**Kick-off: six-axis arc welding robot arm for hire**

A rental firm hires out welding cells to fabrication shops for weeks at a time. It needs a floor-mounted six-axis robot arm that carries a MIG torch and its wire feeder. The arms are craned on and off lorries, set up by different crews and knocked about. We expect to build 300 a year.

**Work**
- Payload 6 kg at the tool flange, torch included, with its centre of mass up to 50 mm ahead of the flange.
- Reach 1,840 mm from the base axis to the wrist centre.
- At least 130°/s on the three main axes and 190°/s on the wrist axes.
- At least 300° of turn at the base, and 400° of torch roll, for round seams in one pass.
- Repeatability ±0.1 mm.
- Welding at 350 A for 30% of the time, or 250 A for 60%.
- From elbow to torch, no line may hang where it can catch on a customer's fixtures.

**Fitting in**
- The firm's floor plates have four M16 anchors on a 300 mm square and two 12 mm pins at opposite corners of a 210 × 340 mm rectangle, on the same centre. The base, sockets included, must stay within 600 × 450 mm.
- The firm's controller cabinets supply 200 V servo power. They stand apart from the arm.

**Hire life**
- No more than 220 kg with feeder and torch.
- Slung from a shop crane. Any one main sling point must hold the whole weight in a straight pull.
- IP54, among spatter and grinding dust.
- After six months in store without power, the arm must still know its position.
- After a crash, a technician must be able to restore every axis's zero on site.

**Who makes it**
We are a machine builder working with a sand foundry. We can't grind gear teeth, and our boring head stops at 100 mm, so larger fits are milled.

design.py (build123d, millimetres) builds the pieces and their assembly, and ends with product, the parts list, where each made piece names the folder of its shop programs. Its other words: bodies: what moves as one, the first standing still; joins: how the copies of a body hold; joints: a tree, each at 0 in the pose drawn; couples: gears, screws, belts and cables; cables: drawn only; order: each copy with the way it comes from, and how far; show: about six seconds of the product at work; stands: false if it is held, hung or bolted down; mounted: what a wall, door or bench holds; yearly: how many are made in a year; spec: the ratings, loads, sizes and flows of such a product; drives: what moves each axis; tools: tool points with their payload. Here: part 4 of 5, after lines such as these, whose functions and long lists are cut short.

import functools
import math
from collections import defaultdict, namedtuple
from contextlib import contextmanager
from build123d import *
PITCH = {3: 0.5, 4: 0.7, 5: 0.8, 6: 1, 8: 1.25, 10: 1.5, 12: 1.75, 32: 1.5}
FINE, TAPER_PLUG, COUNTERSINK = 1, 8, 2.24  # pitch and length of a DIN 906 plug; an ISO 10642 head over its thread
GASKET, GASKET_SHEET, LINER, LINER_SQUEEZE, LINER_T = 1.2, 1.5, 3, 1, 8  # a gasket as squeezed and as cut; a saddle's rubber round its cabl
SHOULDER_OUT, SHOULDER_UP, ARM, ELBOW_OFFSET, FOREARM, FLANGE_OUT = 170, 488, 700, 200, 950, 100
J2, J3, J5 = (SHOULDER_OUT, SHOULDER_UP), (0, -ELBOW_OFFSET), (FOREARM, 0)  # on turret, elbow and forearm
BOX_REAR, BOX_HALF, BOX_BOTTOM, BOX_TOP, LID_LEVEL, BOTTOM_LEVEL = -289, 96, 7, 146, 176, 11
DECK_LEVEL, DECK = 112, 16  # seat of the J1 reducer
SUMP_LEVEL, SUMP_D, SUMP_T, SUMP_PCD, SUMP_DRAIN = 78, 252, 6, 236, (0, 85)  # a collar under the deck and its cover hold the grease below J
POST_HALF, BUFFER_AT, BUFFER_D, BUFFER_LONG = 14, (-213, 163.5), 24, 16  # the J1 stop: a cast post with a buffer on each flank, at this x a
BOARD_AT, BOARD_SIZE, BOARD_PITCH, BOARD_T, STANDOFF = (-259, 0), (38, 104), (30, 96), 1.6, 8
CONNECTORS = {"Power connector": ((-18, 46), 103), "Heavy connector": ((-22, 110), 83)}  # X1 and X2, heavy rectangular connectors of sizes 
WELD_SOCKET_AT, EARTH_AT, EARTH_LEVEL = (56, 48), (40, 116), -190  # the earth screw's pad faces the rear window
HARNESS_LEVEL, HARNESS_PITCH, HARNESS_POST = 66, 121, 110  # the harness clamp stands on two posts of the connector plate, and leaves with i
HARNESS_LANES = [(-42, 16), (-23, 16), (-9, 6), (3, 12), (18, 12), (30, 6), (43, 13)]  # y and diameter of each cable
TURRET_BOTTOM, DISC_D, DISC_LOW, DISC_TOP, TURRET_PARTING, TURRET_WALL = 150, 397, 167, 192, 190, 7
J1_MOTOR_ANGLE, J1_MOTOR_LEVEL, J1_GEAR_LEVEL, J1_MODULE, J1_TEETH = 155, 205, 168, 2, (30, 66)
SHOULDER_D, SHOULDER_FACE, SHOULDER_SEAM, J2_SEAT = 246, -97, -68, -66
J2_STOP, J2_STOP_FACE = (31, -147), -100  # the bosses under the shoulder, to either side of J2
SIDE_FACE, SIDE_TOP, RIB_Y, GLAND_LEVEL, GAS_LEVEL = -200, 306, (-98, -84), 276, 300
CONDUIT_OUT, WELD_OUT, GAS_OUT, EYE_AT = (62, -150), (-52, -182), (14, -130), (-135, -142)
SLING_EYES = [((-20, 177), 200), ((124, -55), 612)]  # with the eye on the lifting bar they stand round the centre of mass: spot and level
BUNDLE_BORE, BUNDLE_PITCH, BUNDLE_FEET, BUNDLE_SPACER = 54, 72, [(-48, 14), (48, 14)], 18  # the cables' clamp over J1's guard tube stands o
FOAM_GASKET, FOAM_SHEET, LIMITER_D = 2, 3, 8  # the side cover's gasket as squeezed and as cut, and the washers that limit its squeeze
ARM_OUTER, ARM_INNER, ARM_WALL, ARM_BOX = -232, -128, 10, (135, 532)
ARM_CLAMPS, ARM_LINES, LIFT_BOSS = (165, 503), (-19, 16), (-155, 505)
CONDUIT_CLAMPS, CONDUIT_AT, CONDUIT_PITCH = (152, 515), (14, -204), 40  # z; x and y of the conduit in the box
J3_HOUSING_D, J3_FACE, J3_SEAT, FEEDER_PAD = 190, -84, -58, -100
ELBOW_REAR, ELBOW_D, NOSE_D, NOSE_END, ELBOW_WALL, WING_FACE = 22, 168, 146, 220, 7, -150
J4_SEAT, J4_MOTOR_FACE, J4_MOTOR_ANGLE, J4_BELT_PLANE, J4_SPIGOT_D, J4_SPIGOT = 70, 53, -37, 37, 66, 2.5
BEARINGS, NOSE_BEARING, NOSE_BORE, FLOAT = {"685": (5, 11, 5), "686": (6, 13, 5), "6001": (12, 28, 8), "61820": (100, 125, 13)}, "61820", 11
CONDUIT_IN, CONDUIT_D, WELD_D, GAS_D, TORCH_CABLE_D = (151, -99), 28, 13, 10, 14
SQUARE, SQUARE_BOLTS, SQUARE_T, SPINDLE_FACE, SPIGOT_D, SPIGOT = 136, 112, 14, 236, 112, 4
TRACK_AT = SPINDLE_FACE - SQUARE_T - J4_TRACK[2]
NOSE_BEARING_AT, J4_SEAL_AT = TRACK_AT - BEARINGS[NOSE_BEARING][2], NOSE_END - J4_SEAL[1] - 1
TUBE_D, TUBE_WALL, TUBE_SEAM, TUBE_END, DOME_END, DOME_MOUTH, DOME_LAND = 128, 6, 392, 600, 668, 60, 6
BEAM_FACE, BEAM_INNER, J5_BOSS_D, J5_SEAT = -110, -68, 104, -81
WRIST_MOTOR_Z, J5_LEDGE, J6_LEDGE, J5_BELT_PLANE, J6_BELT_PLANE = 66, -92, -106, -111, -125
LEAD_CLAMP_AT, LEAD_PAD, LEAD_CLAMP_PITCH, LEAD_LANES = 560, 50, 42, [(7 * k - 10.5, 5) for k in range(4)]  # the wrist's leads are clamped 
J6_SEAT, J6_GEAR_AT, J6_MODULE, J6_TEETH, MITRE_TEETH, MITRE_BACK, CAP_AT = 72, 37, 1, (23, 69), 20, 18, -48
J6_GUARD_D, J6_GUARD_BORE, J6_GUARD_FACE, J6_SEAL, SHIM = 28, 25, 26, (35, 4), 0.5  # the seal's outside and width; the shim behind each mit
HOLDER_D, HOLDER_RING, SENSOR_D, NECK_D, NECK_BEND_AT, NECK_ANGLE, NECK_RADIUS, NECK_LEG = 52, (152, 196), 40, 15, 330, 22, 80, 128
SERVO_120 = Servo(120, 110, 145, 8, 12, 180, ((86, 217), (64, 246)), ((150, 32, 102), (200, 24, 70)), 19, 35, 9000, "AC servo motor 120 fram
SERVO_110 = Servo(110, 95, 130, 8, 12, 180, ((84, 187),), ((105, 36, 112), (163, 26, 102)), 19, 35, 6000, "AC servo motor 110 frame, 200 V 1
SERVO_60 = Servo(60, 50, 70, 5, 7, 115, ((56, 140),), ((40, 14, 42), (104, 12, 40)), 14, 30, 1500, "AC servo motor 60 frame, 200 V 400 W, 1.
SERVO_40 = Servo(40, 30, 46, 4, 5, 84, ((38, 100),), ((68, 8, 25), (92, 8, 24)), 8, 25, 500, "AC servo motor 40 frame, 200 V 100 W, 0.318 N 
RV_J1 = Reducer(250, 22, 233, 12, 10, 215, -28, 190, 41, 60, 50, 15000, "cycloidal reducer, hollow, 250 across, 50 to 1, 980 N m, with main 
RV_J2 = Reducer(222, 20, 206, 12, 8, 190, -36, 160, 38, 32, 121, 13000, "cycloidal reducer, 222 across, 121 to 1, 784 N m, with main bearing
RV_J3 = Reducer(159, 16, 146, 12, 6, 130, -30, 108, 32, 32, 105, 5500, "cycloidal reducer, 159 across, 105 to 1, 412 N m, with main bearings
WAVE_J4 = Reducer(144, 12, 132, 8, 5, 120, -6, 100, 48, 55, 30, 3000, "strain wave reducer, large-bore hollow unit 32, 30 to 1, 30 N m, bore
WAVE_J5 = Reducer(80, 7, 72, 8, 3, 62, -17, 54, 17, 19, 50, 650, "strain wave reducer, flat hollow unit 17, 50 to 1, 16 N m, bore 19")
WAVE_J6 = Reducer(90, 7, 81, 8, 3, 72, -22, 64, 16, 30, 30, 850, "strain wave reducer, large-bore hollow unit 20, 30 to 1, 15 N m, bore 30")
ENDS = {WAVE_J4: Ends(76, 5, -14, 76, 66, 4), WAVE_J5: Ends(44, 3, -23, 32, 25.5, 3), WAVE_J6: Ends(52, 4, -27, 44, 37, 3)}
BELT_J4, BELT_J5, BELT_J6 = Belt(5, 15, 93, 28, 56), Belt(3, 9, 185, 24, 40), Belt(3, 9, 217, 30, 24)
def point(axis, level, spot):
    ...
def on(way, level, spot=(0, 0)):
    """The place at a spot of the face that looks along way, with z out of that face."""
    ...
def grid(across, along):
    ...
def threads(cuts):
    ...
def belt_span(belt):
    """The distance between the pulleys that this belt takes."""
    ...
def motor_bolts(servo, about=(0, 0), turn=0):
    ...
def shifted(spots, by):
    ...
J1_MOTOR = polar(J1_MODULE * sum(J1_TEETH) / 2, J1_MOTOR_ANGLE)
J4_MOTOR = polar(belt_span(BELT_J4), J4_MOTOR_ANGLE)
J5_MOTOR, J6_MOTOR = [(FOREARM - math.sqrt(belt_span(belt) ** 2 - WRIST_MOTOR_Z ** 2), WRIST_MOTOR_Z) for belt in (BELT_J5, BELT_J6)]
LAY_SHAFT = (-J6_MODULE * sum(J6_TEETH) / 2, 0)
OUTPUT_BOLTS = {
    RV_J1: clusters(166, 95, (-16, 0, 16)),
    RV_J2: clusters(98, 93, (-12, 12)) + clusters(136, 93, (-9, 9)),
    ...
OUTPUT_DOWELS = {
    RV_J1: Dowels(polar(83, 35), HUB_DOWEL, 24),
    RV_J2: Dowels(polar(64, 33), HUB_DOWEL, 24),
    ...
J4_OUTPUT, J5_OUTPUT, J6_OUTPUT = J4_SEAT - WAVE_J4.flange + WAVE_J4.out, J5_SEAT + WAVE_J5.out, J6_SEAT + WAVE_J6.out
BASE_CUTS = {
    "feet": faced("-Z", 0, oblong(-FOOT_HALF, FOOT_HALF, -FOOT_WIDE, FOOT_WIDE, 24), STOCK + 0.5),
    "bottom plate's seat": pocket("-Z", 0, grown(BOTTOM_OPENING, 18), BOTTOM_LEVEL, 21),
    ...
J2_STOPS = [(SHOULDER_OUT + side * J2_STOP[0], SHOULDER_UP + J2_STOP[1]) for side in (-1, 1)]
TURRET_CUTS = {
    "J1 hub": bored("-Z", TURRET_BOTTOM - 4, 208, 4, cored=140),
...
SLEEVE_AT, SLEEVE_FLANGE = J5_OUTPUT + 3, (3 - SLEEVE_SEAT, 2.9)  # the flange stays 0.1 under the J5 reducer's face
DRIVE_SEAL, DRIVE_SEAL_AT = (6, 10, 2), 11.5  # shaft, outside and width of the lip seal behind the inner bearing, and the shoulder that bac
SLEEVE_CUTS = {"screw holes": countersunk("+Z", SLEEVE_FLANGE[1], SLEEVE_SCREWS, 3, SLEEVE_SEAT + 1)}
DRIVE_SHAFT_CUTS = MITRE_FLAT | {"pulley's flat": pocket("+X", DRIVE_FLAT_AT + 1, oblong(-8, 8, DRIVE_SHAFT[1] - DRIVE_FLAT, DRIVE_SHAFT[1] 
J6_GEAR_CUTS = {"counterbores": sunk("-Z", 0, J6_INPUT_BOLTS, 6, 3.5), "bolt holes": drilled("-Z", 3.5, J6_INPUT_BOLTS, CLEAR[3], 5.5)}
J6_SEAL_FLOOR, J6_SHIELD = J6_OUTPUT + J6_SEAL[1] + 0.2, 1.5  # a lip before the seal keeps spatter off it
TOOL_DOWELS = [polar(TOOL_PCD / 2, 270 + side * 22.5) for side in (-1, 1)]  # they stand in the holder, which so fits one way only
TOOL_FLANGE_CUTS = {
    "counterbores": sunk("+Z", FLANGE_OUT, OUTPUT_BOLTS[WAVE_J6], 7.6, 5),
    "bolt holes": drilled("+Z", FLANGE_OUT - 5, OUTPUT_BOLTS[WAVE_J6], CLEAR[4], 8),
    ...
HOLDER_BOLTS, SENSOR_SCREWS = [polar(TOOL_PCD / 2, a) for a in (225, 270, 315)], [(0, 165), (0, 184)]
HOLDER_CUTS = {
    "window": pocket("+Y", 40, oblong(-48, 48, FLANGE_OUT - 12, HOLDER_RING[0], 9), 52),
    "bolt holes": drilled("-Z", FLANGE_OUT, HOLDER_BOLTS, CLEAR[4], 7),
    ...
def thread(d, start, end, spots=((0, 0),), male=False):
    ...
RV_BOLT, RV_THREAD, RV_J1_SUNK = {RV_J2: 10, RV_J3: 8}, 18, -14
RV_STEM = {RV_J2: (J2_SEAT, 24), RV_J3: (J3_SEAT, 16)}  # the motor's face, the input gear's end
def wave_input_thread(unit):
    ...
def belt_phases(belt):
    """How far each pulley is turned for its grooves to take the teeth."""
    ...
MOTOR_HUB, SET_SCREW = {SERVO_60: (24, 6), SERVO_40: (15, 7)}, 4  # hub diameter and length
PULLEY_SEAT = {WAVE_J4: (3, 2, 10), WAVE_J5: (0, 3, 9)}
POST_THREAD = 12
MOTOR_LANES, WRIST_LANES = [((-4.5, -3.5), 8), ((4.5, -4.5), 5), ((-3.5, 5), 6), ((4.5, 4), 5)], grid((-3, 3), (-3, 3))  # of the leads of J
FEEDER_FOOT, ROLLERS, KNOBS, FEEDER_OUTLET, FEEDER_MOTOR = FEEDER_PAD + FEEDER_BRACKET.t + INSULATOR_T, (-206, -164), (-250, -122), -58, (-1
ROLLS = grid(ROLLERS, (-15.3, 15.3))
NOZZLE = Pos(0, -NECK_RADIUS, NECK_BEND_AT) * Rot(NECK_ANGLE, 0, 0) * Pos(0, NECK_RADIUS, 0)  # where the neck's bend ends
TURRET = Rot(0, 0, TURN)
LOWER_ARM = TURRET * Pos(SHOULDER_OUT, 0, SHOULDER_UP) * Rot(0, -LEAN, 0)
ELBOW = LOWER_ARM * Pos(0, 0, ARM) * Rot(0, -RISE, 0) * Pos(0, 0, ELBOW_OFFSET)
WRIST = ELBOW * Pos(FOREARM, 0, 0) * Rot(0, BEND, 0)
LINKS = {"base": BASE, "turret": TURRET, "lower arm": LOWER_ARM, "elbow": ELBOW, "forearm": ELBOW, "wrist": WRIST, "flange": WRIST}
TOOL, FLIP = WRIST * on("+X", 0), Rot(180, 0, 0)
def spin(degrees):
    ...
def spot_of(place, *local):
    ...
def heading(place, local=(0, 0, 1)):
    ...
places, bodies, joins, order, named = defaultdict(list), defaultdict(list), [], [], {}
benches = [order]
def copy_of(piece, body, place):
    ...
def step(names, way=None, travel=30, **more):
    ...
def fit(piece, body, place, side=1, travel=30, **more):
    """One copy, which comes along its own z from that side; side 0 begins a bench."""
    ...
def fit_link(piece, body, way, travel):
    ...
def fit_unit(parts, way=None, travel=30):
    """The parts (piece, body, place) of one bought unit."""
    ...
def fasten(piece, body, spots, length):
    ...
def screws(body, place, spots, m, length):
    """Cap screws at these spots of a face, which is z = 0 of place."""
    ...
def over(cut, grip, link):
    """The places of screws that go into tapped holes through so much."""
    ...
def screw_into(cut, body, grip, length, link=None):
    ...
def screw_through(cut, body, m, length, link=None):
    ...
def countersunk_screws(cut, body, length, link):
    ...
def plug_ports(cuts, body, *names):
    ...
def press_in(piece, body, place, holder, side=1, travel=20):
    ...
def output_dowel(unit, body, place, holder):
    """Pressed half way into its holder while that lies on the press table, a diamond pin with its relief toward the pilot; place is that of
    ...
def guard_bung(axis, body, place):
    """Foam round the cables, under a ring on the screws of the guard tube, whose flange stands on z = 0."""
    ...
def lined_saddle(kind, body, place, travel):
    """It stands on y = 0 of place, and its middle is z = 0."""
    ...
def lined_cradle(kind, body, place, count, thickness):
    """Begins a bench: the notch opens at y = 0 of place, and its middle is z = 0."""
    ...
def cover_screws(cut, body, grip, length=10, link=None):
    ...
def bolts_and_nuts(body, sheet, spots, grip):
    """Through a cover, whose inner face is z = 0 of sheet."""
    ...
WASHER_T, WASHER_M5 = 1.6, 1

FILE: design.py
def hub_screws(cut, m, length):
    """Hard washers keep the heads from sinking into the aluminium."""
    fasten(f"Hard washer M{m}", "lower arm", over(cut, 0, LOWER_ARM), 15)
    fasten(f"Screw M{m}x{length}", "lower arm", over(cut, WASHER_T, LOWER_ARM), length)


@contextmanager
def bench(name, way, travel):
    """What is built aside, and then put on as one."""
    benches.append([])
    yield
    steps = benches.pop()
    benches[-1].append({"group": name, "steps": steps})
    step(["@" + name], way, travel)


def servo(axis, size, body, place, rotor, way=None, travel=0):
    parts = [(f"Servo {size.frame} {part}", body, place) for part in ("housing", "stator", "brake", "encoder")]
    names = fit_unit(parts + [(f"Servo {size.frame} rotor", f"{axis} rotor", rotor)], way, travel)
    named[axis + " motor"] = [names[1], names[-1]]


def cycloidal(axis, unit, case_body, case, carrier_body, carrier, input_body, gear, travel):
    parts = [("case", case_body, case), ("bearings", case_body, case), ("carrier", carrier_body, carrier), ("discs", carrier_body, carrier), ("input gear", input_body, gear)]
    with bench(f"{axis} reducer", heading(case), travel):  # the anvil bears on the back of the carrier, so the main bearings take none of the pressing
        fit_unit([(f"{axis} reducer {part}", body, place) for part, body, place in parts])
        output_dowel(unit, carrier_body, carrier, f"{axis} reducer carrier-1")


def strain_wave(axis, body, case, output_body, output, generator, way=None, travel=0):
    fit_unit([(f"{axis} reducer housing", body, case), (f"{axis} reducer output", output_body, output), (f"{axis} wave generator", f"{axis} input", generator)], way, travel)


def bearing(size, fixed, turning, place, side, travel):
    return fit_unit([(f"Bearing {size} outer ring", fixed, place), (f"Bearing {size} inner ring", turning, place)], heading(place, (0, 0, side)), travel)


def belt_places(belt, start, toward):
    """The belt's middle plane, and the turned places of both pulleys in it."""
    local = (start.inverse() * toward).position
    plane = start * spin(math.degrees(math.atan2(local.Y, local.X)))
    first, second = belt_phases(belt)
    return plane, plane * spin(first), plane * Pos(belt_span(belt), 0, 0) * spin(second)


def belt_motor(axis, belt, size, body, plate_piece, plate_place, wheel, turn=0):
    """A motor on its slotted plate, whose z points to the motor, with its pulley."""
    hub = MOTOR_HUB[size][1]
    wheel = wheel * Pos(0, 0, -hub - 1.5 - belt.width / 2)
    face = plate_place * Pos(0, 0, MOTOR_PLATE)
    fit(plate_piece, body, plate_place, 0)
    servo(axis, size, body, face * spin(turn), wheel * Pos(0, 0, -SHAFT_SHOULDER) * FLIP, heading(face), size.reach + 5)
    screws(body, face * Pos(0, 0, size.flange), motor_bolts(size, turn=turn), size.bolt, size.flange + MOTOR_PLATE)
    fit(f"{axis} motor pulley", f"{axis} rotor", wheel, 1, size.reach)
    fit(f"Set screw M3x{SET_SCREW}", f"{axis} rotor", wheel * on("+X", size.shaft / 2 - 0.5 * (size is SERVO_40) + SET_SCREW, (0, hub / 2)), 1, 8)


def mitre(body, place):
    """The shim is chosen from 0.3 to 0.7, to set the mesh."""
    fit("Shim 6x8", body, place * Pos(0, 0, MITRE_BACK - SHIM), -1, 50)
    name = fit("Mitre gear", body, place, -1, 50)
    fit(f"Set screw M3x{SET_SCREW}", body, place * on("+X", DRIVE_FLAT_AT + SET_SCREW, (0, MITRE_SCREW_AT)), 1, 8)
    return name


def build_base():
    fit_link("Base", "base", None, 0)
    gear = TURRET * on("+Z", J1_GEAR_LEVEL) * spin(J1_MOTOR_ANGLE)
    cycloidal("J1", RV_J1, "base", on("+Z", DECK_LEVEL), "turret", TURRET * on("+Z", DECK_LEVEL), "J1 input", gear * Pos(0, 0, DECK_LEVEL - J1_GEAR_LEVEL), 110)
    screw_into(BASE_CUTS["reducer's screws"], "base", RV_J1.flange, 40)
    fit("J1 gear", "J1 input", gear)
    press_in("J1 seal", "J1 input", gear * Pos(0, 0, J1_SEAL_AT), "J1 gear-1")
    screws("J1 input", gear * Pos(0, 0, GEAR_FACE), J1_INPUT_BOLTS, 5, 25)
    for way, side in (("+Y", 1), ("-Y", -1)):
        fit("J1 buffer", "base", on(way, side * POST_HALF, BUFFER_AT), 1, 15)
    fit("Lid gasket", "base", on("+Z", LID_LEVEL))
    with bench("battery lid", [0, 0, 1], 30):
        fit("Battery lid", "base", on("+Z", LID_LEVEL + GASKET), 0)
        under = on("-Z", LID_LEVEL + GASKET, BOARD_AT)
        fasten("Standoff", "base", [under * Pos(*spot) for spot in BOARD_HOLES], PANEL)
        fit("Battery board", "base", under * Pos(0, 0, STANDOFF))
        screws("base", under * Pos(0, 0, STANDOFF + BOARD_T), BOARD_HOLES, 3, 6)
    cover_screws(BASE_CUTS["lid's screws"], "base", GASKET + PANEL)


def build_turret():
    fit_link("Turret", "turret", "+Z", 60)
    screw_into(TURRET_CUTS["J1 carrier's screws"], "turret", RV_J1.out - RV_J1_SUNK, 70)  # the base is on a turnover stand
    guard = TURRET * on("+Z", J1_MOTOR_LEVEL)
    fit("J1 guard tube", "turret", guard, 1, 135)
    guard_bung("J1", "turret", guard)
    sump = on("+Z", SUMP_LEVEL - SUMP_T)
    with bench("sump cover", [0, 0, -1], 90):
        fit("Sump cover", "base", sump, 0)
        press_in("J1 seal", "base", sump * Pos(0, 0, SUMP_SEAL_AT), "Sump cover-1")
        fit("J1 mouth", "base", sump * FLIP, 1, 10)
        screw_through(J1_MOUTH_CUTS["screw holes"], "base", 3, 12, sump * FLIP)
    cover_screws(BASE_CUTS["sump cover's screws"], "base", SUMP_T, 16)
    plug_ports(BASE_CUTS, "base", "J1 grease outlet")
    motor = TURRET * on("+Z", J1_MOTOR_LEVEL, J1_MOTOR)
    shaft = motor * spin(J1_MOTOR_ANGLE + 180 / J1_TEETH[0])
    with bench("J1 motor", [0, 0, 1], 60):
        servo("J1", SERVO_120, "turret", motor * spin(J1_MOTOR_ANGLE + 180), shaft)
        pinion = shaft * Pos(0, 0, J1_GEAR_LEVEL - J1_MOTOR_LEVEL)
        fit("J1 pinion", "J1 rotor", pinion, -1, 35)
        fit("Heavy washer M8", "J1 rotor", pinion * FLIP, 1, 5)
        fasten("Button screw M8x20", "J1 rotor", [pinion * FLIP * Pos(0, 0, 4)], 20)
    screw_into(TURRET_CUTS["J1 motor's screws"], "turret", SERVO_120.flange, 25)
    case = TURRET * on("-Y", J2_SEAT, J2)
    cycloidal("J2", RV_J2, "turret", case, "lower arm", LOWER_ARM * on("-Y", J2_SEAT), "J2 rotor", case, 100)
    screw_into(TURRET_CUTS["J2 reducer's screws"], "turret", RV_J2.flange, 35)
    coaxial_motor("J2", RV_J2, SERVO_120, "turret", case, TURRET * on("+Y", 0, J2), TURRET_CUTS["J2 motor's screws"], "Turret-1", 70)
    plug_ports(TURRET_CUTS, "turret", "gear room's drain", "J2 grease holes", "J1 grease hole")
    for spot in J2_STOPS:
        press_in("Stop sleeve", "turret", TURRET * on("-Y", J2_STOP_FACE, spot), "Turret-1", 1, 30)
    bar = TURRET * on("+Z", SIDE_TOP)
    fit("Lifting bar", "turret", bar)
    screw_into(TURRET_CUTS["lifting bar's screws"], "turret", BAR_T, 25)
    fit("Eye bolt", "turret", bar * Pos(*EYE_AT, BAR_T) * spin(90), 1, 20)
    for (spot, level), turn in zip(SLING_EYES, (90, 0)):
        fit("Eye bolt", "turret", TURRET * on("+Z", level, spot) * spin(turn), 1, 20)
    fasten("Conduit gland", "turret", over(TURRET_CUTS["gland"], 0, TURRET), 30)
    for name in ("welding line's way", "gas line's way"):
        press_in("Grommet 18", "turret", over(TURRET_CUTS[name], 0, TURRET)[0], "Turret-1")


def coaxial_motor(axis, unit, size, body, case, face, cut, housing, length):
    """The seal on a cycloidal reducer's input gear, the motor, and the screw that draws the gear on to its shaft."""
    press_in("Input seal", body, face * Pos(0, 0, -6) * FLIP, housing, -1)
    servo(axis, size, body, face * spin(-90 * (axis == "J3")), face, heading(face), 45)
    screw_into(cut, body, size.flange, 25)
    screws(f"{axis} rotor", case * Pos(0, 0, RV_STEM[unit][1]), [(0, 0)], 8, length)


def build_lower_arm():
    fit_link("Lower arm", "lower arm", "-Y", 40)
    hub_screws(ARM_CUTS["J2 bolt holes"], 10, 40)
    with bench("elbow", heading(ELBOW, (0, 1, 0)), 170):
        fit_link("Elbow housing", "elbow", None, 0)
        case = ELBOW * on("-Y", J3_SEAT, J3)
        cycloidal("J3", RV_J3, "elbow", case, "lower arm", LOWER_ARM * on("-Y", J3_SEAT, (0, ARM)), "J3 rotor", case, 150)
        screw_into(ELBOW_CUTS["J3 reducer's screws"], "elbow", RV_J3.flange, 30)
        coaxial_motor("J3", RV_J3, SERVO_110, "elbow", case, ELBOW * on("+Y", 0, J3), ELBOW_CUTS["J3 motor's screws"], "Elbow housing-1", 55)
        fasten("Conduit gland", "elbow", over(ELBOW_CUTS["gland"], 0, ELBOW), 30)
        fasten("Grease plug M10", "elbow", over(ELBOW_CUTS["J3 grease hole"], 0, ELBOW), 10)
        plug_ports(ELBOW_CUTS, "elbow", "J4 grease outlet")
        fasten("Grease nipple", "elbow", over(ELBOW_CUTS["J4 grease nipple"], 0, ELBOW), 6)
        for spot in J3_STOPS:
            press_in("Stop sleeve", "elbow", ELBOW * on("-Y", J3_FACE + 1, spot), "Elbow housing-1", 1, 30)
        press_in("Grommet 24", "elbow", ELBOW * on("+Y", -2, MOTOR_LEADS), "Elbow housing-1", 1, 10)
        for piece, spot in zip(("Wrist lead grommet", "Feeder lead grommet"), WING_LEADS):
            press_in(piece, "elbow", ELBOW * on("-X", WING_REAR, spot), "Elbow housing-1", 1, 10)
    hub_screws(ARM_CUTS["J3 bolt holes"], 8, 30)
    for name in ("J2 plug", "J3 plug"):
        fasten("Grease plug M12", "lower arm", over(ARM_CUTS[name], 0, LOWER_ARM), 10)
    for z, side in zip(CONDUIT_CLAMPS, (-1, 1)):  # through the mouths of the box section
        clamp = LOWER_ARM * on("+Y", ARM_OUTER + ARM_WALL, (CONDUIT_AT[0], z))
        step([copy_of("Conduit clamp", "lower arm", clamp)], heading(LOWER_ARM, (0, 0, side)), 30)
    screw_through(ARM_CUTS["conduit clamps' screw holes"], "lower arm", 5, 12)

def build_j4():
    plane, small, large = belt_places(BELT_J4, ELBOW * on("-X", J4_BELT_PLANE, J4_MOTOR), ELBOW * on("-X", J4_BELT_PLANE))
    rear, case = heading(ELBOW, (-1, 0, 0)), ELBOW * on("+X", J4_SEAT - WAVE_J4.flange)
    strain_wave("J4", "elbow", case, "forearm", case, large * FLIP * Pos(0, 0, J4_SEAT - WAVE_J4.flange - J4_BELT_PLANE), rear, 100)
    screw_into(ELBOW_CUTS["J4 reducer's screws"], "elbow", WAVE_J4.flange, 25)
    outer_ring, inner_ring = bearing(NOSE_BEARING, "elbow", "forearm", ELBOW * on("+X", NOSE_BEARING_AT), 1, 50)
    press_in("Spindle seal", "elbow", ELBOW * on("-X", NOSE_END - 1), "Elbow housing-1", -1)
    with bench("spindle", heading(ELBOW, (1, 0, 0)), 130):
        fit_link("J4 spindle", "forearm", None, 0)
        output_dowel(WAVE_J4, "forearm", case, "J4 spindle-1")
        press_in("Seal track", "forearm", ELBOW * on("+X", TRACK_AT), "J4 spindle-1", -1, 125)
        joins.append(["Seal track-1", "J4 spindle-1", "glue"])  # the compound also keeps grease from creeping under the ring
    joins.extend([[inner_ring, "J4 spindle-1", "press"], [outer_ring, "Elbow housing-1", "glue"]])  # the spindle goes in chilled, and sets the bearing before the compound cures
    load_ring = ELBOW * on("+X", J4_OUTPUT + SPINDLE_WEB)
    fit("Load ring", "forearm", load_ring, 1, 130)
    screw_through(LOAD_RING_CUTS["bolt holes"], "forearm", 5, 30, load_ring)
    wheel = large * Pos(0, 0, -2.5 - BELT_J4.width / 2)
    fit("J4 input pulley", "J4 input", wheel, 1, 35)
    screws("J4 input", wheel * Pos(0, 0, sum(PULLEY_SEAT[WAVE_J4][::2])), wave_input_thread(WAVE_J4)[0], 4, 16)
    with bench("J4 motor", heading(ELBOW, (1, 0, 0)), 35):
        belt_motor("J4", BELT_J4, SERVO_60, "elbow", "J4 motor plate", J4_PLATE, small, 180)
    fasten("Washer M5", "elbow", over(ELBOW_CUTS["J4 plate's screws"], MOTOR_PLATE, ELBOW), 5)
    screw_into(ELBOW_CUTS["J4 plate's screws"], "elbow", MOTOR_PLATE + WASHER_M5, 20)
    fit("J4 belt", "elbow", plane * Pos(0, 0, -BELT_J4.width / 2), 0, in_place="wound")  # an endless belt, laid round the motor's pulley and slid on to the other before the motor is drawn back in its slots
    cover = ELBOW * on("+X", ELBOW_REAR - PANEL)
    fit("Belt cover", "elbow", cover, -1)
    screw_into(ELBOW_CUTS["belt cover's screws"], "elbow", PANEL, 10)
    guard = cover * Rot(0, 180, 0)
    fit("J4 guard tube", "elbow", guard, 1, J4_GUARD_LONG + 6)
    guard_bung("J4", "elbow", guard)


J4_PLATE = ELBOW * on("+X", J4_MOTOR_FACE, J4_MOTOR) * spin(J4_MOTOR_ANGLE)


def build_forearm():
    for cut, piece, holder in ((SPINDLE_CUTS["tube's screws"], "Forearm tube", "J4 spindle-1"), (HEAD_CUTS["tube's screws"], "Forearm head", "Forearm tube-1")):
        level = cut.level
        press_in("Dowel 6x14", "forearm", ELBOW * on("+X", level - 7, DOWEL[0]), holder, 1, 12)
        if level == TUBE_END:
            with bench("lead clamp", heading(ELBOW, (2, 0, -1)), 60):  # slackened from outside, it lets the leads slide
                lined_cradle("Lead", "forearm", ELBOW * on("-X", LEAD_CLAMP_AT, (0, LEAD_PAD)), 3, LEAD_LINER_T)
            screw_through(TUBE_CUTS["lead clamp's screw holes"], "forearm", 4, 16)
            fit("Centring ring", "forearm", ELBOW * on("+X", level - SPIGOT - 0.9), 1, 10)
        fit_link(piece, "forearm", "+X", 20)
        for piece, grip, out in (("Hard washer M8", SQUARE_T, 5), ("Screw M8x30", SQUARE_T + WASHER_T, 32)):
            corners = over(cut, grip, ELBOW)
            for side, pair in ((-1, corners[:2]), (1, corners[2:])):  # between the tube's flanges, they come in from the side; a long ball-ended bit reaches them
                step([copy_of(piece, "forearm", place) for place in pair], path=[[out * v for v in heading(pair[0])], [30 * v for v in heading(ELBOW, (0, side, 0))]])
    step([copy_of("Loop bracket", "forearm", ELBOW * on("+X", LOOP_AT))], heading(ELBOW), 20)
    screw_into(TUBE_CUTS["loop's screws"], "forearm", LOOP_TOP - SQUARE / 2, 45)


def build_wrist():
    belts = {axis: belt_places(belt, ELBOW * on("-Y", level, motor), ELBOW * on("-Y", level, J5)) for axis, belt, level, motor in (("J5", BELT_J5, J5_BELT_PLANE, J5_MOTOR), ("J6", BELT_J6, J6_BELT_PLANE, J6_MOTOR))}
    left = heading(ELBOW, (0, 1, 0))
    strain_wave("J5", "forearm", ELBOW * on("+Y", J5_SEAT, J5), "wrist", WRIST * on("+Y", J5_SEAT), belts["J5"][2] * FLIP * Pos(0, 0, J5_SEAT - J5_BELT_PLANE), left, 45)
    screw_into(HEAD_CUTS["J5 reducer's screws"], "forearm", WAVE_J5.flange, 14)
    drive = belts["J6"][2] * Pos(0, 0, J6_BELT_PLANE - LAY_SHAFT[0])
    turn = (WRIST * on("-Y", LAY_SHAFT[0])).inverse() * drive * Pos(1, 0, 0)
    lay_turn = 180 / MITRE_TEETH - math.degrees(math.atan2(turn.position.Y, turn.position.X))  # the belt's teeth clock the whole J6 train
    with bench("wrist", left, 80):
        fit_link("Wrist housing", "wrist", None, 0)
        output_dowel(WAVE_J5, "wrist", WRIST * on("+Y", J5_SEAT), "Wrist housing-1")
        lay = WRIST * on("+X", 0, LAY_SHAFT)
        with bench("lay shaft", heading(lay, (0, 0, -1)), 105):
            fit("Lay shaft", "J6 lay shaft", lay * spin(lay_turn), 0)
            front = bearing("6001", "wrist", "J6 lay shaft", lay * Pos(0, 0, LAY_BEARING_AT), -1, 65)
            named["lay mitre"] = mitre("J6 lay shaft", lay * spin(lay_turn))
            rear = bearing("685", "wrist", "J6 lay shaft", lay * Pos(0, 0, -24), -1, 10)
        fit("Cap O-ring", "wrist", lay * Pos(0, 0, CAP_AT + CAP_GLAND[1] - CAP_RING[1] / 2), -1, 10)
        fit("Lay shaft cap", "wrist", lay, -1, 35)  # holds the shaft and its 6001 bearing against the shoulder
        screw_into(WRIST_CUTS["cap's screws"], "wrist", CAP_FLANGE, 10)
        joins.extend([[front[1], "Lay shaft-1", "press"], [rear[1], "Lay shaft-1", "press"], [rear[0], "Lay shaft cap-1", "glue"]])
        sleeve = WRIST * on("-Y", SLEEVE_AT)
        with bench("drive shaft", heading(sleeve), 25):
            fit("Drive shaft", "J6 drive shaft", drive, 0)
            named["drive mitre"] = mitre("J6 drive shaft", drive)
            pair = [bearing("686", "wrist", "J6 drive shaft", sleeve * Pos(0, 0, 3), 1, 70)]
            with bench("sleeve", heading(sleeve), 75):  # a fitting cone takes the lip over the shaft's flat; the outer bearing, on the dry side, is greased for life (2RS)
                fit("Shaft sleeve", "wrist", sleeve, 0)
                press_in("Drive shaft seal", "wrist", sleeve * Pos(0, 0, DRIVE_SEAL_AT) * FLIP, "Shaft sleeve-1", 1, 15)
            pair.append(bearing("686", "wrist", "J6 drive shaft", sleeve * Pos(0, 0, SLEEVE_LONG - 5), 1, 25))
        joins.extend([join for outer, inner in pair for join in ([outer, "Shaft sleeve-1", "glue"], [inner, "Drive shaft-1", "press"])])
        countersunk_screws(SLEEVE_CUTS["screw holes"], "wrist", 8, sleeve)
        plug_ports(WRIST_CUTS, "wrist", *[name for name, cut in WRIST_CUTS.items() if cut.fine])
        guard = WRIST * on("-X", J6_GUARD_FACE)
        fit("J6 guard tube", "wrist", guard, 1, 75)
        countersunk_screws(J6_GUARD_CUTS["screw holes"], "wrist", 8, guard)
        mouth = guard * Pos(0, 0, J6_GUARD_FLANGE)
        fit("J6 liner", "wrist", mouth, 1, 80)
        screw_through(J6_LINER_CUTS["screw holes"], "wrist", 3, 14, mouth)
        case, gear = TOOL * Pos(0, 0, J6_SEAT), TOOL * Pos(0, 0, J6_GEAR_AT) * spin(-lay_turn * J6_TEETH[0] / J6_TEETH[1])
        with bench("J6 reducer", heading(TOOL), 60):
            strain_wave("J6", "wrist", case, "flange", case, gear * Pos(0, 0, J6_SEAT - J6_GEAR_AT))
            fit("J6 gear", "J6 input", gear, -1, 10)
            screw_through(J6_GEAR_CUTS["bolt holes"], "J6 input", 3, 8, gear)
        screw_into(WRIST_CUTS["J6 reducer's screws"], "wrist", WAVE_J6.flange, 14)
        with bench("tool flange", heading(TOOL), 15):
            fit("Tool flange", "flange", TOOL, 0)
            output_dowel(WAVE_J6, "flange", case, "Tool flange-1")
            press_in("J6 seal", "flange", TOOL * Pos(0, 0, J6_SEAL_FLOOR) * FLIP, "Tool flange-1", 1, 10)
        screw_through(TOOL_FLANGE_CUTS["bolt holes"], "flange", 4, 16, TOOL)
    seats = WRIST * on("+Y", J5_OUTPUT + WRIST_GRIP)
    fasten("Thick washer M3", "wrist", [seats * Pos(*spot) for spot in OUTPUT_BOLTS[WAVE_J5]], 32)
    screws("wrist", seats * Pos(0, 0, THICK_WASHER[1]), OUTPUT_BOLTS[WAVE_J5], 3, 20)
    wheel = belts["J5"][2] * Pos(0, 0, -2.5 - BELT_J5.width / 2)
    fit("J5 input pulley", "J5 input", wheel, 1, 32)
    screws("J5 input", wheel * Pos(0, 0, sum(PULLEY_SEAT[WAVE_J5][::2])), wave_input_thread(WAVE_J5)[0], 3, 14)
    for axis, belt, ledge, motor in (("J5", BELT_J5, J5_LEDGE, J5_MOTOR), ("J6", BELT_J6, J6_LEDGE, J6_MOTOR)):
        with bench(axis + " motor", heading(ELBOW, (0, -1, 0)), 125):
            belt_motor(axis, belt, SERVO_40, "forearm", "Wrist motor plate", ELBOW * on("+Y", ledge - MOTOR_PLATE, motor), belts[axis][1], 90)
        screw_into(HEAD_CUTS[axis + " plate's screws"], "forearm", MOTOR_PLATE, 12)
        if axis == "J6":
            wheel = belts["J6"][2] * Pos(0, 0, -8.5 - belt.width / 2)
            fit("J6 drive pulley", "J6 drive shaft", wheel, 1, 25)
            fit("Washer M3", "J6 drive shaft", wheel * Pos(0, 0, 19), 1, 5)
            fasten("Button screw M3x8", "J6 drive shaft", [wheel * Pos(0, 0, 19.8)], 8)
        fit(axis + " belt", "forearm", belts[axis][0] * Pos(0, 0, -belt.width / 2), 0, in_place="wound")  # with the motor slack in its slots, it goes on together with its driven pulley
    fit("Side gasket", "forearm", ELBOW * on("-Y", BEAM_FACE))
    fit_link("Side cover", "forearm", "-Y", 35)
    screw_through(COVER_CUTS["screw holes"], "forearm", 4, 16)


EARTH = on("-X", EARTH_LEVEL, EARTH_AT) * spin(180)


def build_covers():
    panel = on("+X", BOX_REAR - GASKET - CONNECTOR_T)
    outside = on("-X", BOX_REAR - GASKET - CONNECTOR_T)
    fit("Washer M6", "base", EARTH, 1, 120)
    fit("Ring terminal", "base", EARTH * Pos(0, 0, WASHER_T), 1, 120)
    screws("base", EARTH * Pos(0, 0, WASHER_T + 1), [(0, 0)], 6, 10)
    fit("Connector gasket", "base", on("+X", BOX_REAR - GASKET_SHEET), -1)
    with bench("connector plate", [-1, 0, 0], 150):
        fit("Connector plate", "base", panel, 0)
        posts = [on("+X", BOX_REAR - GASKET, spot) for spot in shifted(HARNESS_POSTS, (0, HARNESS_FOOT))]
        fasten("Harness post", "base", posts, 5)
        fasten("Button screw M5x12", "base", [post * FLIP * Pos(0, 0, CONNECTOR_T) for post in posts], 12)
        for piece, (y, z) in (*[(name, at) for name, (at, _) in CONNECTORS.items()], ("Welding socket", WELD_SOCKET_AT)):
            fit(piece, "base", outside * Pos(y, -z), 1, 25)
        screws("base", outside * Pos(0, 0, 4), [(y, -z) for y, z in CONNECTOR_SCREWS + SOCKET_SCREWS], 4, 8)
        clamp = on("+X", HARNESS_CLAMP_AT, (0, HARNESS_FOOT))
        with bench("harness clamp", [1, 0, 0], 20):
            lined_cradle("Harness", "base", clamp, 2, LINER_T)
            fit("Harness bar", "base", clamp * on("-Y", 0), 1, 10)
            cover_screws(HARNESS_CLAMP_CUTS["screws"], "base", HARNESS_BAR_T, 16, clamp * Pos(0, 0, -CLAMP_T / 2))
        screw_through(HARNESS_CLAMP_CUTS["posts' holes"], "base", 5, 25, clamp * Pos(0, 0, -CLAMP_T / 2))
    cover_screws(BASE_CUTS["connector plate's screws"], "base", GASKET + CONNECTOR_T, 12)
    fit("Bottom gasket", "base", on("+Z", BOTTOM_LEVEL - GASKET_SHEET), -1, 15)
    fit("Bottom plate", "base", on("+Z", BOTTOM_LEVEL - GASKET - PANEL), -1, 15)
    cover_screws(BASE_CUTS["bottom plate's screws"], "base", GASKET + PANEL, 12)
    feet, level = TURRET_CUTS["bundle clamp's screws"], TURRET * on("+Z", J1_MOTOR_LEVEL + BUNDLE_SPACER)
    jaws = level * spin(J1_MOTOR_ANGLE - 90)
    fasten("Clamp spacer", "turret", over(feet, 0, TURRET), 10)
    with bench("bundle clamp", [0, 0, 1], 300):  # closed round the cables, and then set down
        fit("Bundle clamp", "turret", jaws, 0)
        for z in (-LINER_T, 0):
            joins.append([step([copy_of("Bundle liner", "turret", level * Pos(0, 0, CLAMP_T / 2 + z))], heading(jaws, (0, -1, 0))), "Bundle clamp-1", "glue"])
        step([copy_of("Bundle cap", "turret", jaws)], heading(jaws, (0, -1, 0)))
        screw_through(BUNDLE_CAP_CUTS["screw holes"], "turret", 5, 20, jaws)
    screw_into(feet, "turret", BUNDLE_SPACER + CLAMP_T, 40)
    fit("Turret gasket", "turret", TURRET * on("-Y", SIDE_FACE))
    fasten("Gasket limiter", "turret", over(TURRET_CUTS["side cover's screws"], 0, TURRET), 5)
    side = TURRET * on("-Y", SIDE_FACE - FOAM_GASKET)
    with bench("turret cover", heading(side), 30):
        fit("Turret cover", "turret", side, 0)
        joins.append([fit("Grommet 26", "turret", side * Pos(*SIDE_GROMMET), 1, 10), "Turret cover-1", "snap"])
        fit("Hose clip", "turret", side * Pos(*CLIP_SCREWS[0], PANEL))
        fit("Hose saddle", "turret", side * Pos(SADDLE_AT, GAS_RUN, PANEL))
        fit("Tie plate", "turret", side * Pos(0, 0, PANEL))
        bolts_and_nuts("turret", side, CLIP_SCREWS + TIE_SCREWS, PANEL + SHEET)
    cover_screws(TURRET_CUTS["side cover's screws"], "turret", FOAM_GASKET + PANEL, 12)
    fit("Arm cover", "lower arm", LOWER_ARM * on("-Y", ARM_FACE))
    cover_screws(ARM_CUTS["cover's screws"], "lower arm", SHEET)
    for z in ARM_CLAMPS:
        lined_saddle("Cable", "lower arm", LOWER_ARM * Pos(0, ARM_FACE - SHEET, z) * FLIP, 25)
    screw_into(ARM_CUTS["clamps' screws"], "lower arm", SHEET + CLAMP_EAR, 20)
    fit("Elbow gasket", "elbow", ELBOW * on("-Y", WING_FACE))
    wing = ELBOW * on("-Y", WING_FACE - GASKET)
    bracket = wing * Pos(*LINE_BRACKET_AT, PANEL)
    with bench("elbow cover", heading(wing), 60):
        fit("Elbow cover", "elbow", wing, 0)
        for block in (WRIST_BLOCK, MOTOR_BLOCK):
            fit("Plug block", "elbow", wing * Pos(*block) * FLIP)
            fasten("Button screw M5x10", "elbow", [wing * Pos(*spot, PANEL) for spot in shifted(PLUG_BLOCK_SCREWS, block)], 10)
        fit("Line bracket", "elbow", bracket)
        bolts_and_nuts("elbow", wing, BRACKET_SCREWS, PANEL + LINE_BRACKET.t)
        for z, y, _ in LINE_BRACKET.leg_holes:
            joins.append([fit("Grommet 19", "elbow", bracket * on("+X", 0, (y, z)), -1, 10), "Line bracket-1", "snap"])
    cover_screws(ELBOW_CUTS["wing cover's screws"], "elbow", GASKET + PANEL, 12)
    joins.append([fit("Dome bung", "forearm", ELBOW * on("+X", DOME_END - DOME_LAND), 1, 15), "Forearm head-1", "snap"])


def build_welding_gear():
    with bench("feeder", heading(ELBOW), 20):
        bracket = ELBOW * Plane((FEEDER_MIDDLE, FEEDER_EDGE, FEEDER_PAD + FEEDER_BRACKET.t), (0, -1, 0), (0, 0, -1)).location
        fit("Feeder bracket", "elbow", bracket, 0)
        fit("Feeder insulator", "elbow", ELBOW * on("+Z", FEEDER_FOOT - INSULATOR_T))
        parts = [(piece, "elbow", ELBOW) for piece in ("Feeder body", "Feeder motor", "Gas valve", "Wire inlet", "Torch connector")]
        fit_unit(parts + [("Feed roll", "elbow", ELBOW * Pos(x, 0, z)) for x, z in ROLLS] + [("Pressure knob", "elbow", ELBOW * Pos(x, 0, 0)) for x in KNOBS], heading(ELBOW), 20)
        bushes = [ELBOW * on("-Z", FEEDER_PAD, spot) for spot in FEEDER_BOLTS]
        fasten("Insulating bush", "elbow", bushes, FEEDER_BRACKET.t)
        fasten("Washer M6", "elbow", [bush * Pos(0, 0, 2) for bush in bushes], 5)
        fasten("Screw M6x25", "elbow", [bush * Pos(0, 0, 2 + WASHER_T) for bush in bushes], 25)
    screw_into(ELBOW_CUTS["feeder's screws"], "elbow", FEEDER_BRACKET.t, 16)
    with bench("torch holder", heading(TOOL), 15):
        fit("Torch holder", "flange", TOOL, 0)
        for spot in TOOL_DOWELS:
            press_in("Dowel 4x10", "flange", TOOL * Pos(*spot, FLANGE_OUT - 5), "Torch holder-1", -1, 10)
    screws("flange", TOOL * Pos(0, 0, FLANGE_OUT + 6), HOLDER_BOLTS, 4, 12)
    torch = [(piece, "flange", TOOL) for piece in ("Collision sensor", "Torch body", "Torch nut", "Torch neck")]
    fit_unit(torch + [(piece, "flange", TOOL * NOZZLE) for piece in ("Torch insulator", "Gas nozzle", "Contact tip")], heading(TOOL), 65)
    countersunk_screws(HOLDER_CUTS["sensor's screw holes"], "flange", 12, TOOL)


def copies(piece, shape):
    return [place * shape for place in places[piece]]


for build in (build_base, build_turret, build_lower_arm, build_j4, build_forearm, build_wrist, build_covers, build_welding_gear):
    build()


# ---------------------------------------------------------------- The product
BLUE, GREY = "#2f8ff0 paint", "#978b85 paint"
IRON, CAST_ALU, ALU, STEEL, SHEET_STEEL, GEAR_STEEL, TOUGH_STEEL, ACETAL, RUBBER, FOAM = "ductile iron", "aluminium A356", "aluminium 6061-T6", "steel C45", "mild steel S235", "case-hardening steel 16MnCr5", "alloy steel 42CrMo4", "acetal (POM)", "rubber NBR", "foam"


def made(material, finish, *cuts):
    return {"material": material, "finish": finish, **({"threads": [t for cut in cuts for t in threads(cut)]} if cuts else {})}


def bought(name, material, finish, grams, threads=None, **more):
    return {"bought": name, "material": material, "finish": finish, "grams": round(grams, 1), **({"threads": threads} if threads else {}), **more}


def radial_thread(start, end, z, d=3):
    return [{"male": False, "d": d, "pitch": PITCH[d], "from": [end, 0, z], "to": [start, 0, z]}]


pieces = {
    "Base": made(IRON, "black paint", BASE_CUTS), "Turret": made(IRON, BLUE, TURRET_CUTS), "Lower arm": made(CAST_ALU, BLUE, ARM_CUTS),
    "Elbow housing": made(CAST_ALU, BLUE, ELBOW_CUTS), "J4 spindle": made(CAST_ALU, BLUE, SPINDLE_CUTS), "Forearm tube": made(CAST_ALU, BLUE, TUBE_CUTS),
    "Forearm head": made(CAST_ALU, BLUE, HEAD_CUTS), "Side cover": made(CAST_ALU, BLUE), "Wrist housing": made(CAST_ALU, BLUE, WRIST_CUTS),
    "Bottom plate": made(SHEET_STEEL, "black paint"), "Connector plate": made(SHEET_STEEL, "black paint", CONNECTOR_PLATE_CUTS), "Battery lid": made(SHEET_STEEL, "black paint", LID_CUTS),
    "Turret cover": made(SHEET_STEEL, GREY), "Arm cover": made(SHEET_STEEL, GREY), "Elbow cover": made(SHEET_STEEL, GREY), "Belt cover": made(SHEET_STEEL, GREY, BELT_COVER_CUTS),
    "Lifting bar": made(SHEET_STEEL, "black paint", BAR_CUTS), "Line bracket": made(SHEET_STEEL, GREY), "Feeder bracket": made(SHEET_STEEL, GREY), "Loop bracket": made(SHEET_STEEL, BLUE),
    "J4 motor plate": made(SHEET_STEEL, "zinc steel", J4_PLATE_CUTS), "Wrist motor plate": made(SHEET_STEEL, "zinc steel", WRIST_PLATE_CUTS), "Cable clamp": made(ALU, "aluminium"), "Harness clamp": made(ALU, "aluminium", HARNESS_CLAMP_CUTS),
    "Connector gasket": made(RUBBER, "black rubber"), "Side gasket": made(RUBBER, "black rubber"), "Lid gasket": made(RUBBER, "black rubber"), "Elbow gasket": made(RUBBER, "black rubber"),
    "Cable liner": made(RUBBER, "black rubber"), "Harness liner": made(RUBBER, "black rubber"), "Bung ring": made(ACETAL, "black plastic"), "Tie plate": made(SHEET_STEEL, GREY),
    "J1 bung": made(FOAM, "black rubber"), "J4 bung": made(FOAM, "black rubber"), "Feeder insulator": made(ACETAL, "black plastic"), "Battery board": made("FR4", "green plastic"),
    "J1 pinion": made(TOUGH_STEEL, "steel"), "J1 gear": made(TOUGH_STEEL, "steel"), "J6 gear": made(GEAR_STEEL, "steel"), "Lay shaft": made(GEAR_STEEL, "steel"), "Drive shaft": made(STEEL, "steel", DRIVE_SHAFT_CUTS),
    "J1 guard tube": made(GEAR_STEEL, "blackened steel"), "J4 guard tube": made(ACETAL, "white plastic"), "J6 guard tube": made(GEAR_STEEL, "blackened steel"),
    "Centring ring": made(ALU, "aluminium"), "Shaft sleeve": made(STEEL, "steel"), "Lay shaft cap": made(ALU, BLUE), "Tool flange": made(STEEL, "nickel", TOOL_FLANGE_CUTS), "Torch holder": made(ALU, "aluminium"),
    "Load ring": made(STEEL, "blackened steel"), "J6 liner": made(ACETAL, "black plastic"), "J1 mouth": made(ACETAL, "black plastic"), "Sump cover": made(ALU, "aluminium", SUMP_CUTS),
    "Bundle clamp": made(ALU, "aluminium", BUNDLE_CLAMP_CUTS), "Bundle cap": made(ALU, "aluminium"), "Lead clamp": made(ALU, "aluminium", LEAD_CLAMP_CUTS), "Harness bar": made(SHEET_STEEL, "zinc steel"),
    "Bundle liner": made(RUBBER, "black rubber"), "Lead liner": made(RUBBER, "black rubber"), "Bottom gasket": made(RUBBER, "black rubber"), "Turret gasket": made(FOAM, "black rubber"),
}
for name, piece in pieces.items():
    piece["folder"] = name.lower().replace(" ", "_")

for size in (SERVO_120, SERVO_110, SERVO_60, SERVO_40):
    for part, material, finish, share in (("housing", "aluminium", "black paint", 0.4), ("stator", "electrical steel and copper", "copper", 0.32), ("brake", "steel", "steel", 0.09), ("encoder", "aluminium", "dark grey paint", 0.025), ("rotor", "steel", "steel", 0.165)):
        pieces[f"Servo {size.frame} {part}"] = bought(size.name, material, finish, share * size.grams, thread(8, -size.reach, 22 - size.reach) if part == "rotor" and size.shaft == 19 else None)
for axis, unit in (("J1", RV_J1), ("J2", RV_J2), ("J3", RV_J3)):
    tapped_in = {"input gear": thread(5, J1_GEAR_LEVEL + 2 - DECK_LEVEL, J1_GEAR_LEVEL - 11 - DECK_LEVEL, J1_INPUT_BOLTS)} if unit is RV_J1 else {"carrier": thread(RV_BOLT[unit], unit.out, unit.out - RV_THREAD, OUTPUT_BOLTS[unit])}
    for part, finish, share in (("case", "blackened steel", 0.27), ("bearings", "chrome", 0.08), ("carrier", "steel", 0.43), ("discs", "grey steel", 0.2), ("input gear", "steel", 0.02)):
        pieces[f"{axis} reducer {part}"] = bought(unit.name, "bearing steel", finish, share * unit.grams, tapped_in.get(part))
for axis, unit in (("J4", WAVE_J4), ("J5", WAVE_J5), ("J6", WAVE_J6)):
    spots, bolt, start, end = wave_input_thread(unit)
    pieces[f"{axis} reducer housing"] = bought(unit.name, "alloy steel", "grey steel", 0.55 * unit.grams)
    pieces[f"{axis} reducer output"] = bought(unit.name, "bearing steel", "steel", 0.27 * unit.grams, thread(ENDS[unit].out_bolt, unit.out, unit.out - 12, OUTPUT_BOLTS[unit]))
    pieces[f"{axis} wave generator"] = bought(unit.name, "alloy steel", "steel", 0.18 * unit.grams, thread(bolt, start, end, spots))
for axis, belt, size, driven in (("J4", BELT_J4, SERVO_60, "input"), ("J5", BELT_J5, SERVO_40, "input"), ("J6", BELT_J6, SERVO_40, "drive")):
    kind, (hub_d, hub) = f"HTD {belt.pitch}M", MOTOR_HUB[size]
    pieces[f"{axis} belt"] = bought(f"timing belt {kind}, {belt.width} wide, endless, {belt.teeth * belt.pitch} long, {belt.teeth} teeth", "rubber", "black rubber", belt.teeth * belt.pitch ** 2 * belt.width / 1300, flexible=True)
    pieces[f"{axis} motor pulley"] = bought(f"timing pulley {kind}, {belt.small} teeth, bore {size.shaft}", ALU, "aluminium", (belt.small * belt.pitch) ** 2 * belt.width / 3500, radial_thread(size.shaft / 2, hub_d / 2, hub / 2))
    pieces[f"{axis} {driven} pulley"] = bought(f"timing pulley {kind}, {belt.large} teeth, bored to order", ALU, "aluminium", (belt.large * belt.pitch) ** 2 * belt.width / 5500)
for part, grams in (("outer", 165), ("inner", 142)):
    pieces |= {f"Bearing {size} {part} ring": {"bought": f"BEARING {size}"} for size in BEARINGS}
    pieces[f"Bearing {NOSE_BEARING} {part} ring"] = bought("deep groove ball bearing 61820 C3, 100 x 125 x 13, open", "bearing steel", "ground steel", grams)
for name in places:
    if name.startswith(("Screw", "Set screw", "Button screw", "Countersunk screw")):
        standard = {"Screw": "ISO4762", "Set": "ISO4026", "Button": "ISO7380", "Countersunk": "ISO10642"}[name.split()[0]]
        pieces[name] = {"bought": f"{standard} {name.split()[-1]}", "finish": "blackened steel"}
    elif name.startswith("Dowel"):
        d, length = map(int, name.split()[-1].split("x"))
        pieces[name] = bought(f"hardened dowel pin {d} m6 x {length}, steel, ISO 8734", "hardened steel", "steel", d * d * length * 0.0061)
FEEDER, TORCH = "MIG feeder unit, four rolls, gear motor 24 V 80 W, gas solenoid 24 V", "air-cooled robot MIG torch 350 A, 22 degree neck, on an insulated collision sensor with a swivel for the cable"
pieces |= {
    "Mitre gear": bought("mitre gear, module 1, 20 teeth, hardened, bore 6", "alloy steel", "steel", 14, radial_thread(3, 7, MITRE_SCREW_AT)),
    "Input seal": bought("rotary shaft seal 30 x 47 x 7, type A, nbr", "rubber", "black rubber", 16),
    "Spindle seal": bought("rotary shaft seal 110 x 130 x 12, type AS, nbr", "rubber", "black rubber", 75), "Seal track": bought("inner ring IR 100 x 110 x 30, hardened and ground", "bearing steel", "steel", 380),
    "J1 seal": bought("rotary shaft seal 55 x 68 x 8, type A, nbr", "rubber", "black rubber", 17), "J6 seal": bought("rotary shaft seal 28 x 35 x 4, type G, nbr", "rubber", "black rubber", 2.5),
    "Drive shaft seal": bought("rotary shaft seal 6 x 10 x 2, type G, nbr", "rubber", "black rubber", 0.2), "Cap O-ring": {"bought": "ORING 28x1.5"},
    "Shim 6x8": bought("shim ring 6 x 8 x 0.5, steel", "steel", "steel", 0.1), "Thick washer M3": bought("hardened spacer washer 3.2 x 7 x 4", "hardened steel", "blackened steel", 1),
    **{f"Diamond pin {d}x{length}": bought(f"hardened diamond locating pin {d} x {length}, shank m6, head e8", "hardened steel", "steel", d * d * length * 0.005) for _, d, length in map(OUTPUT_DOWELS.get, ENDS)},
    "Grease nipple": bought("straight cone-headed grease nipple M6", "steel", "zinc steel", 3.1, thread(6, 0, -5.5, male=True)),
    **{f"Taper plug M{m}": bought(f"taper screw plug DIN906 M{m}x1, steel, hexagon socket {m // 2}", "steel", "blackened steel", m * m * 0.039, [t | {"pitch": FINE} for t in thread(m, 0, -TAPER_PLUG, male=True)]) for m in (8, 10)},
    "Hard washer M8": bought("hardened washer ISO7092 M8, 15 x 1.6", "hardened steel", "blackened steel", 1.5), "Hard washer M10": bought("hardened washer ISO7092 M10, 18 x 1.6", "hardened steel", "blackened steel", 2.1),
    "Washer M5": {"bought": "ISO7089 M5"}, "Washer M6": {"bought": "ISO7089 M6"}, "Lock nut M5": {"bought": "ISO7040 M5"}, "Ring terminal": bought("insulated earth ring lug for M6 and 4 mm2", "copper, tinned", "tin", 2),
    "Heavy washer M8": bought("heavy washer DIN6340 M8, 23 x 4", "hardened steel", "blackened steel", 11), "Washer M3": bought("large washer ISO7093 M3, 9 x 0.8", "steel", "zinc steel", 0.4),
    "Grease plug M10": bought("screw plug M10 with sealing collar", "steel", "zinc steel", 12, thread(10, 0, -10, male=True)),
    "Grease plug M12": bought("screw plug M12 with sealing collar", "steel", BLUE, 19, thread(12, 0, -10, male=True)),
    "Standoff": bought("male-female hexagon standoff M3 x 8 + 3", "brass", "brass", 1.6, thread(3, 0, -PANEL, male=True) + thread(3, STANDOFF, 2)),
    "Harness post": bought("female-female hexagon standoff M5 x 110, steel", "steel", "zinc steel", 44, thread(5, 0, POST_THREAD) + thread(5, HARNESS_POST, HARNESS_POST - POST_THREAD)),
    "Clamp spacer": bought("spacer sleeve 5.3 x 12 x 18, steel", "steel", "zinc steel", 13), "Gasket limiter": bought("spacer sleeve 5.3 x 8 x 2, steel", "steel", "zinc steel", 0.4),
    "Eye bolt": bought("eye bolt DIN580 M10, 230 kg", "forged steel C15E", "zinc steel", 105, thread(10, 0, -17, male=True)),
    "J1 buffer": bought("polyurethane stop buffer 24 x 16 on a steel plate, stud M8", "polyurethane", "black rubber", 20, thread(8, 0, -12, male=True)),
    "Stop sleeve": bought("polyurethane bush 30 x 46 x 24, 90 Shore A", "rubber", "#2f8ff0 plastic", 25),
    "Power connector": bought("heavy rectangular connector size 16B, keyed, modular: 9 x 40 A and 12 x 10 A at 830 V, a module of 12 x 10 A for 24 V, and earth", "aluminium", "#a39a96 paint", 380),
    "Plug block": bought("keyed plug block with five pairs of sockets of 6 contacts, 400 V 14 A, 30 A peak, one pair with 4 signal contacts besides, two M5 inserts", "PA6", "black plastic", 90, thread(5, 0, 10, PLUG_BLOCK_SCREWS)),
    "Conduit clamp": bought("two-part clamp for a 28 conduit, with rounded mouths and two M5 inserts", "PA6", "black plastic", 32, thread(5, 0, 10, grid((-CONDUIT_PITCH / 2, CONDUIT_PITCH / 2), (0,)))),
    "Dome bung": bought("rubber diaphragm grommet for a 60 mm hole, 6 mm wall", "rubber", "black rubber", 14),
    "Heavy connector": bought("heavy rectangular connector size 10B, 42 keyed contacts and earth, 250 V 10 A", "aluminium", "#a39a96 paint", 260),
    "Welding socket": bought("welding cable panel socket 35-50, insulated, 400 A", "brass", "#a39a96 plastic", 110),
    "Conduit gland": bought("split conduit gland M32 x 1.5 for two-part 28 conduit, with sealing ring", "PA6", "black plastic", 22, thread(32, 0, -10, male=True)),
    "Grommet 26": bought("rubber grommet for a 26 mm hole, 3 mm panel", "rubber", "black rubber", 3), "Grommet 19": bought("rubber grommet for a 19 mm hole, 2 mm panel", "rubber", "black rubber", 1.5),
    "Grommet 24": bought("split sealing insert for a 24 mm bore, cables of 8, 6, 5 and 5 mm", "rubber", "black rubber", 4), "Grommet 18": bought("push-in cable grommet for an 18 mm bore", "rubber", "black rubber", 1.2),
    "Wrist lead grommet": bought("split sealing insert for an 18 mm bore, four cables of 5 mm", "rubber", "black rubber", 2.4), "Feeder lead grommet": bought("split sealing insert for an 18 mm bore, one cable of 6 mm", "rubber", "black rubber", 3),
    "Hose clip": bought("rubber-lined loop clamp for a 10 mm hose, M5", "steel", "zinc steel", 9), "Hose saddle": bought("rubber-lined saddle for a 10 mm hose, two M5", "steel", "zinc steel", 13),
    "Insulating bush": bought("insulating shoulder bush M6", "PA6", "white plastic", 0.6),
    "Feeder body": bought(FEEDER, "aluminium", "#c9c3cf paint", 1250, thread(6, FEEDER_FOOT, FEEDER_FOOT + 14, FEEDER_BOLTS)), "Feed roll": bought(FEEDER, "hardened steel", "blackened steel", 62),
    "Pressure knob": bought(FEEDER, "PA6", "#6f6560 plastic", 20), "Feeder motor": bought(FEEDER, "steel", "black paint", 2000), "Gas valve": bought(FEEDER, "brass", "black plastic", 90),
    "Wire inlet": bought(FEEDER, "brass", "brass", 25), "Torch connector": bought(FEEDER, "brass", "nickel", 250),
    "Collision sensor": bought(TORCH, "aluminium", "#cdb844 paint", 330, [t | {"from": [-SENSOR_D / 2, y, z], "to": [-10, y, z]} for y, z in SENSOR_SCREWS for t in thread(5, 0, 0)]),
    "Torch body": bought(TORCH, "aluminium", "aluminium", 230), "Torch nut": bought(TORCH, "brass", "brass", 70), "Torch neck": bought(TORCH, "copper in a steel sleeve", "blackened steel", 150),
    "Torch insulator": bought(TORCH, "ceramic", "#cdb844 plastic", 6), "Gas nozzle": bought(TORCH, "copper", "nickel", 45), "Contact tip": bought(TORCH, "copper", "copper", 19),
}


def hinge(name, parent, body, place, travel=None):
    return {"name": name, "type": "hinge", "on": parent, "moves": body, "at": spot_of(place, 0, 0, 0), "axis": heading(place), **({"range": travel} if travel else {})}


def rotor(name, parent, place):
    return hinge(name, parent, name, place)


def reducer(axis, body, unit, fast, slow, ratio):
    return {"follows": f"{axis} {body}", "drive": axis, "ratio": ratio * unit.ratio, "between": [f"{axis} {fast}-1", f"{axis} {slow}-1"], "unit": True}


def belt_couple(axis, driven, wheel):
    return {"follows": f"{axis} rotor", "drive": driven, "between": [f"{axis} motor pulley-1", f"{axis} {wheel} pulley-1"], "belt": f"{axis} belt-1"}


def drive(axis, ratio, rated, peak, **more):
    return {"joint": axis, "by": named[axis + " motor"], "rated": rated, "peak": peak, "speed": round(3000 * 6 / ratio), "brake": True, **more}


# ---------------------------------------------------------------- Cables
def run(body, d, *corners):
    """The part of a cable that is tied to one link: straight from corner to corner, bent at three diameters or more."""
    p = [Vector(corner) for corner in corners]
    ways = [(b - a).normalized() for a, b in zip(p, p[1:])]
    points = [(p[0], ways[0])]
    for corner, before, after in zip(p[1:], ways, ways[1:]):
        back = max(3.2 * d * math.tan(math.radians(before.get_angle(after) / 2)), 1.2 * d)
        points += [(corner - before * back, before), (corner + after * back, after)]
    points.append((p[-1], ways[-1]))
    kept = [here for here, last in zip(points, [None] + points) if not last or (here[0] - last[0]).length > 3]
    return [[body, spot_of(LINKS[body], *at), heading(LINKS[body], way)] for at, way in kept]


def cable(d, *runs, finish="black rubber"):
    return {"d": d, "finish": finish, "through": [point for body, *corners in runs for point in run(body, d, *corners)]}


def plug_of(place, size, which):
    """Where the cable enters a motor's angled plug."""
    z, d, out = size.plugs[which]
    return (place * Pos(0, out - 0.35 * d, z)).position


PINS, EARTH_WIRE = BOX_REAR - GASKET - CONNECTOR_T + 18, EARTH_LEVEL - WASHER_T - 2.8
((X1_Y, X1_Z), _), ((X2_Y, X2_Z), _) = CONNECTORS.values()
J1_PLUGS = [plug_of(on("+Z", J1_MOTOR_LEVEL, J1_MOTOR) * spin(J1_MOTOR_ANGLE + 180), SERVO_120, k) for k in (0, 1)]
J2_PLUGS = [plug_of(on("+Y", 0, J2), SERVO_120, k) for k in (0, 1)]
J3_PLUGS = [plug_of(on("+Y", 0, J3) * spin(-90), SERVO_110, k) for k in (0, 1)]
J4_PLUGS = [plug_of(ELBOW.inverse() * J4_PLATE * Pos(0, 0, MOTOR_PLATE) * spin(180), SERVO_60, k) for k in (0, 1)]
J5_PLUGS, J6_PLUGS = [[plug_of(on("+Y", ledge, motor) * spin(90), SERVO_40, k) for k in (0, 1)] for ledge, motor in ((J5_LEDGE, J5_MOTOR), (J6_LEDGE, J6_MOTOR))]


def through_j1(arch, pin, laid, low, rise, *onward):
    """From a connector through the harness clamp, in a loose bight under the sump, and from that low level up a lane of the guard tube
    into the turret's clamp: about 0.6 m of robot cable, good for 360 degrees a metre, takes the 165 degrees."""
    (y, d), lane = HARNESS_LANES[arch], J1_LANES[arch]
    tied = (PINS, *pin), (PINS + 24, *pin), (HARNESS_CLAMP_AT - 30, y, HARNESS_LEVEL), (HARNESS_CLAMP_AT + 60 - abs(y) / 2, y, HARNESS_LEVEL)
    return cable(d, ("base", *tied, *laid, (*lane, low), (*lane, SUMP_LEVEL + 6)), ("turret", (*lane, DISC_TOP), (*lane, rise), *onward[0]), *onward[1:])


def branch(d, lane, rise, *onward):
    """A lead of the loom, from the conduit's end in the elbow's wing to its plug on a block."""
    x, z = CONDUIT_IN[0] + lane[0], CONDUIT_IN[1] + lane[1]
    return cable(d, ("elbow", (x, WING_FACE + 2, z), (x, rise, z), *onward))


def to_motor_block(d, lane, rise, y, z):
    front = MOTOR_BLOCK[0] + PLUG_BLOCK[0] / 2
    return branch(d, lane, rise, (front + 2 * d, y, MOTOR_BLOCK[1] + z), (front, y, MOTOR_BLOCK[1] + z))


def elbow_lead(index, bends, *onward):
    """A motor's own lead, from the top of the plug block out through the left of the wing."""
    ((a, b), d), top = MOTOR_LANES[index], WING_FACE - GASKET + PLUG_BLOCK[1]
    start, way_out = (MOTOR_BLOCK[0] + 2 * a, MOTOR_BLOCK[1] - 2 * b - 3), (MOTOR_LEADS[0] + a, MOTOR_LEADS[1] - b)
    return cable(d, ("elbow", point("Y", top, start), point("Y", bends[0], start), point("Y", bends[1], way_out), point("Y", 32, way_out), *onward))


def wrist_lead(index, arch, *onward):
    """From the plug block out of the wing's rear, slack through J4 beside the torch cable, through the forearm's clamp, and up from the dome to a motor.
    Unplugged and unclamped, it draws out of J4 to free the belt, or slides forward so that the motor is plugged outside its pocket."""
    lane, plug_x, held = WRIST_LANES[index], WRIST_BLOCK[0] - PLUG_BLOCK[0] / 2, (LEAD_LANES[arch][0], LEAD_PAD - liner_room(LEAD_LANES)[2] / 2)
    across, z, plug_z, inside = WING_LEADS[0][0] + lane[0], WING_LEADS[0][1] + lane[1], WRIST_BLOCK[1] + 6 + 2.5 * lane[1], (WRIST_LEADS_AT - lane[0], lane[1])
    wing = (plug_x, across, plug_z), (plug_x - 16, across, plug_z), (52, across, z), (-14 + lane[0], across, z)
    return cable(5, ("elbow", *wing, (-14 + lane[0], *inside), (140, *inside), (160, inside[0], inside[1] - 7)), ("forearm", (LEAD_CLAMP_AT - 20, *held), (LEAD_CLAMP_AT + 20, *held), *onward))


def flared(corner, way, reach):
    """A corner, and the end of a leg from it. The loops over J2 and J3 bow outward, to have the length for the whole range."""
    return Vector(corner), Vector(corner) + Vector(way).normalized() * reach


def up_the_arm(x, toward, below, above):
    """Under both saddles; between them the two lines lie side by side."""
    y, (low, high) = ARM_FACE - SHEET - liner_room(ARM_LANES)[2] / 2, ARM_CLAMPS
    return "lower arm", *flared((x, y, low - 38), below, 23)[::-1], (x, y, low + 35), (toward, y, low + 85), (toward, y, high - 85), (x, y, high - 35), *flared((x, y, high + 28), above, 18)
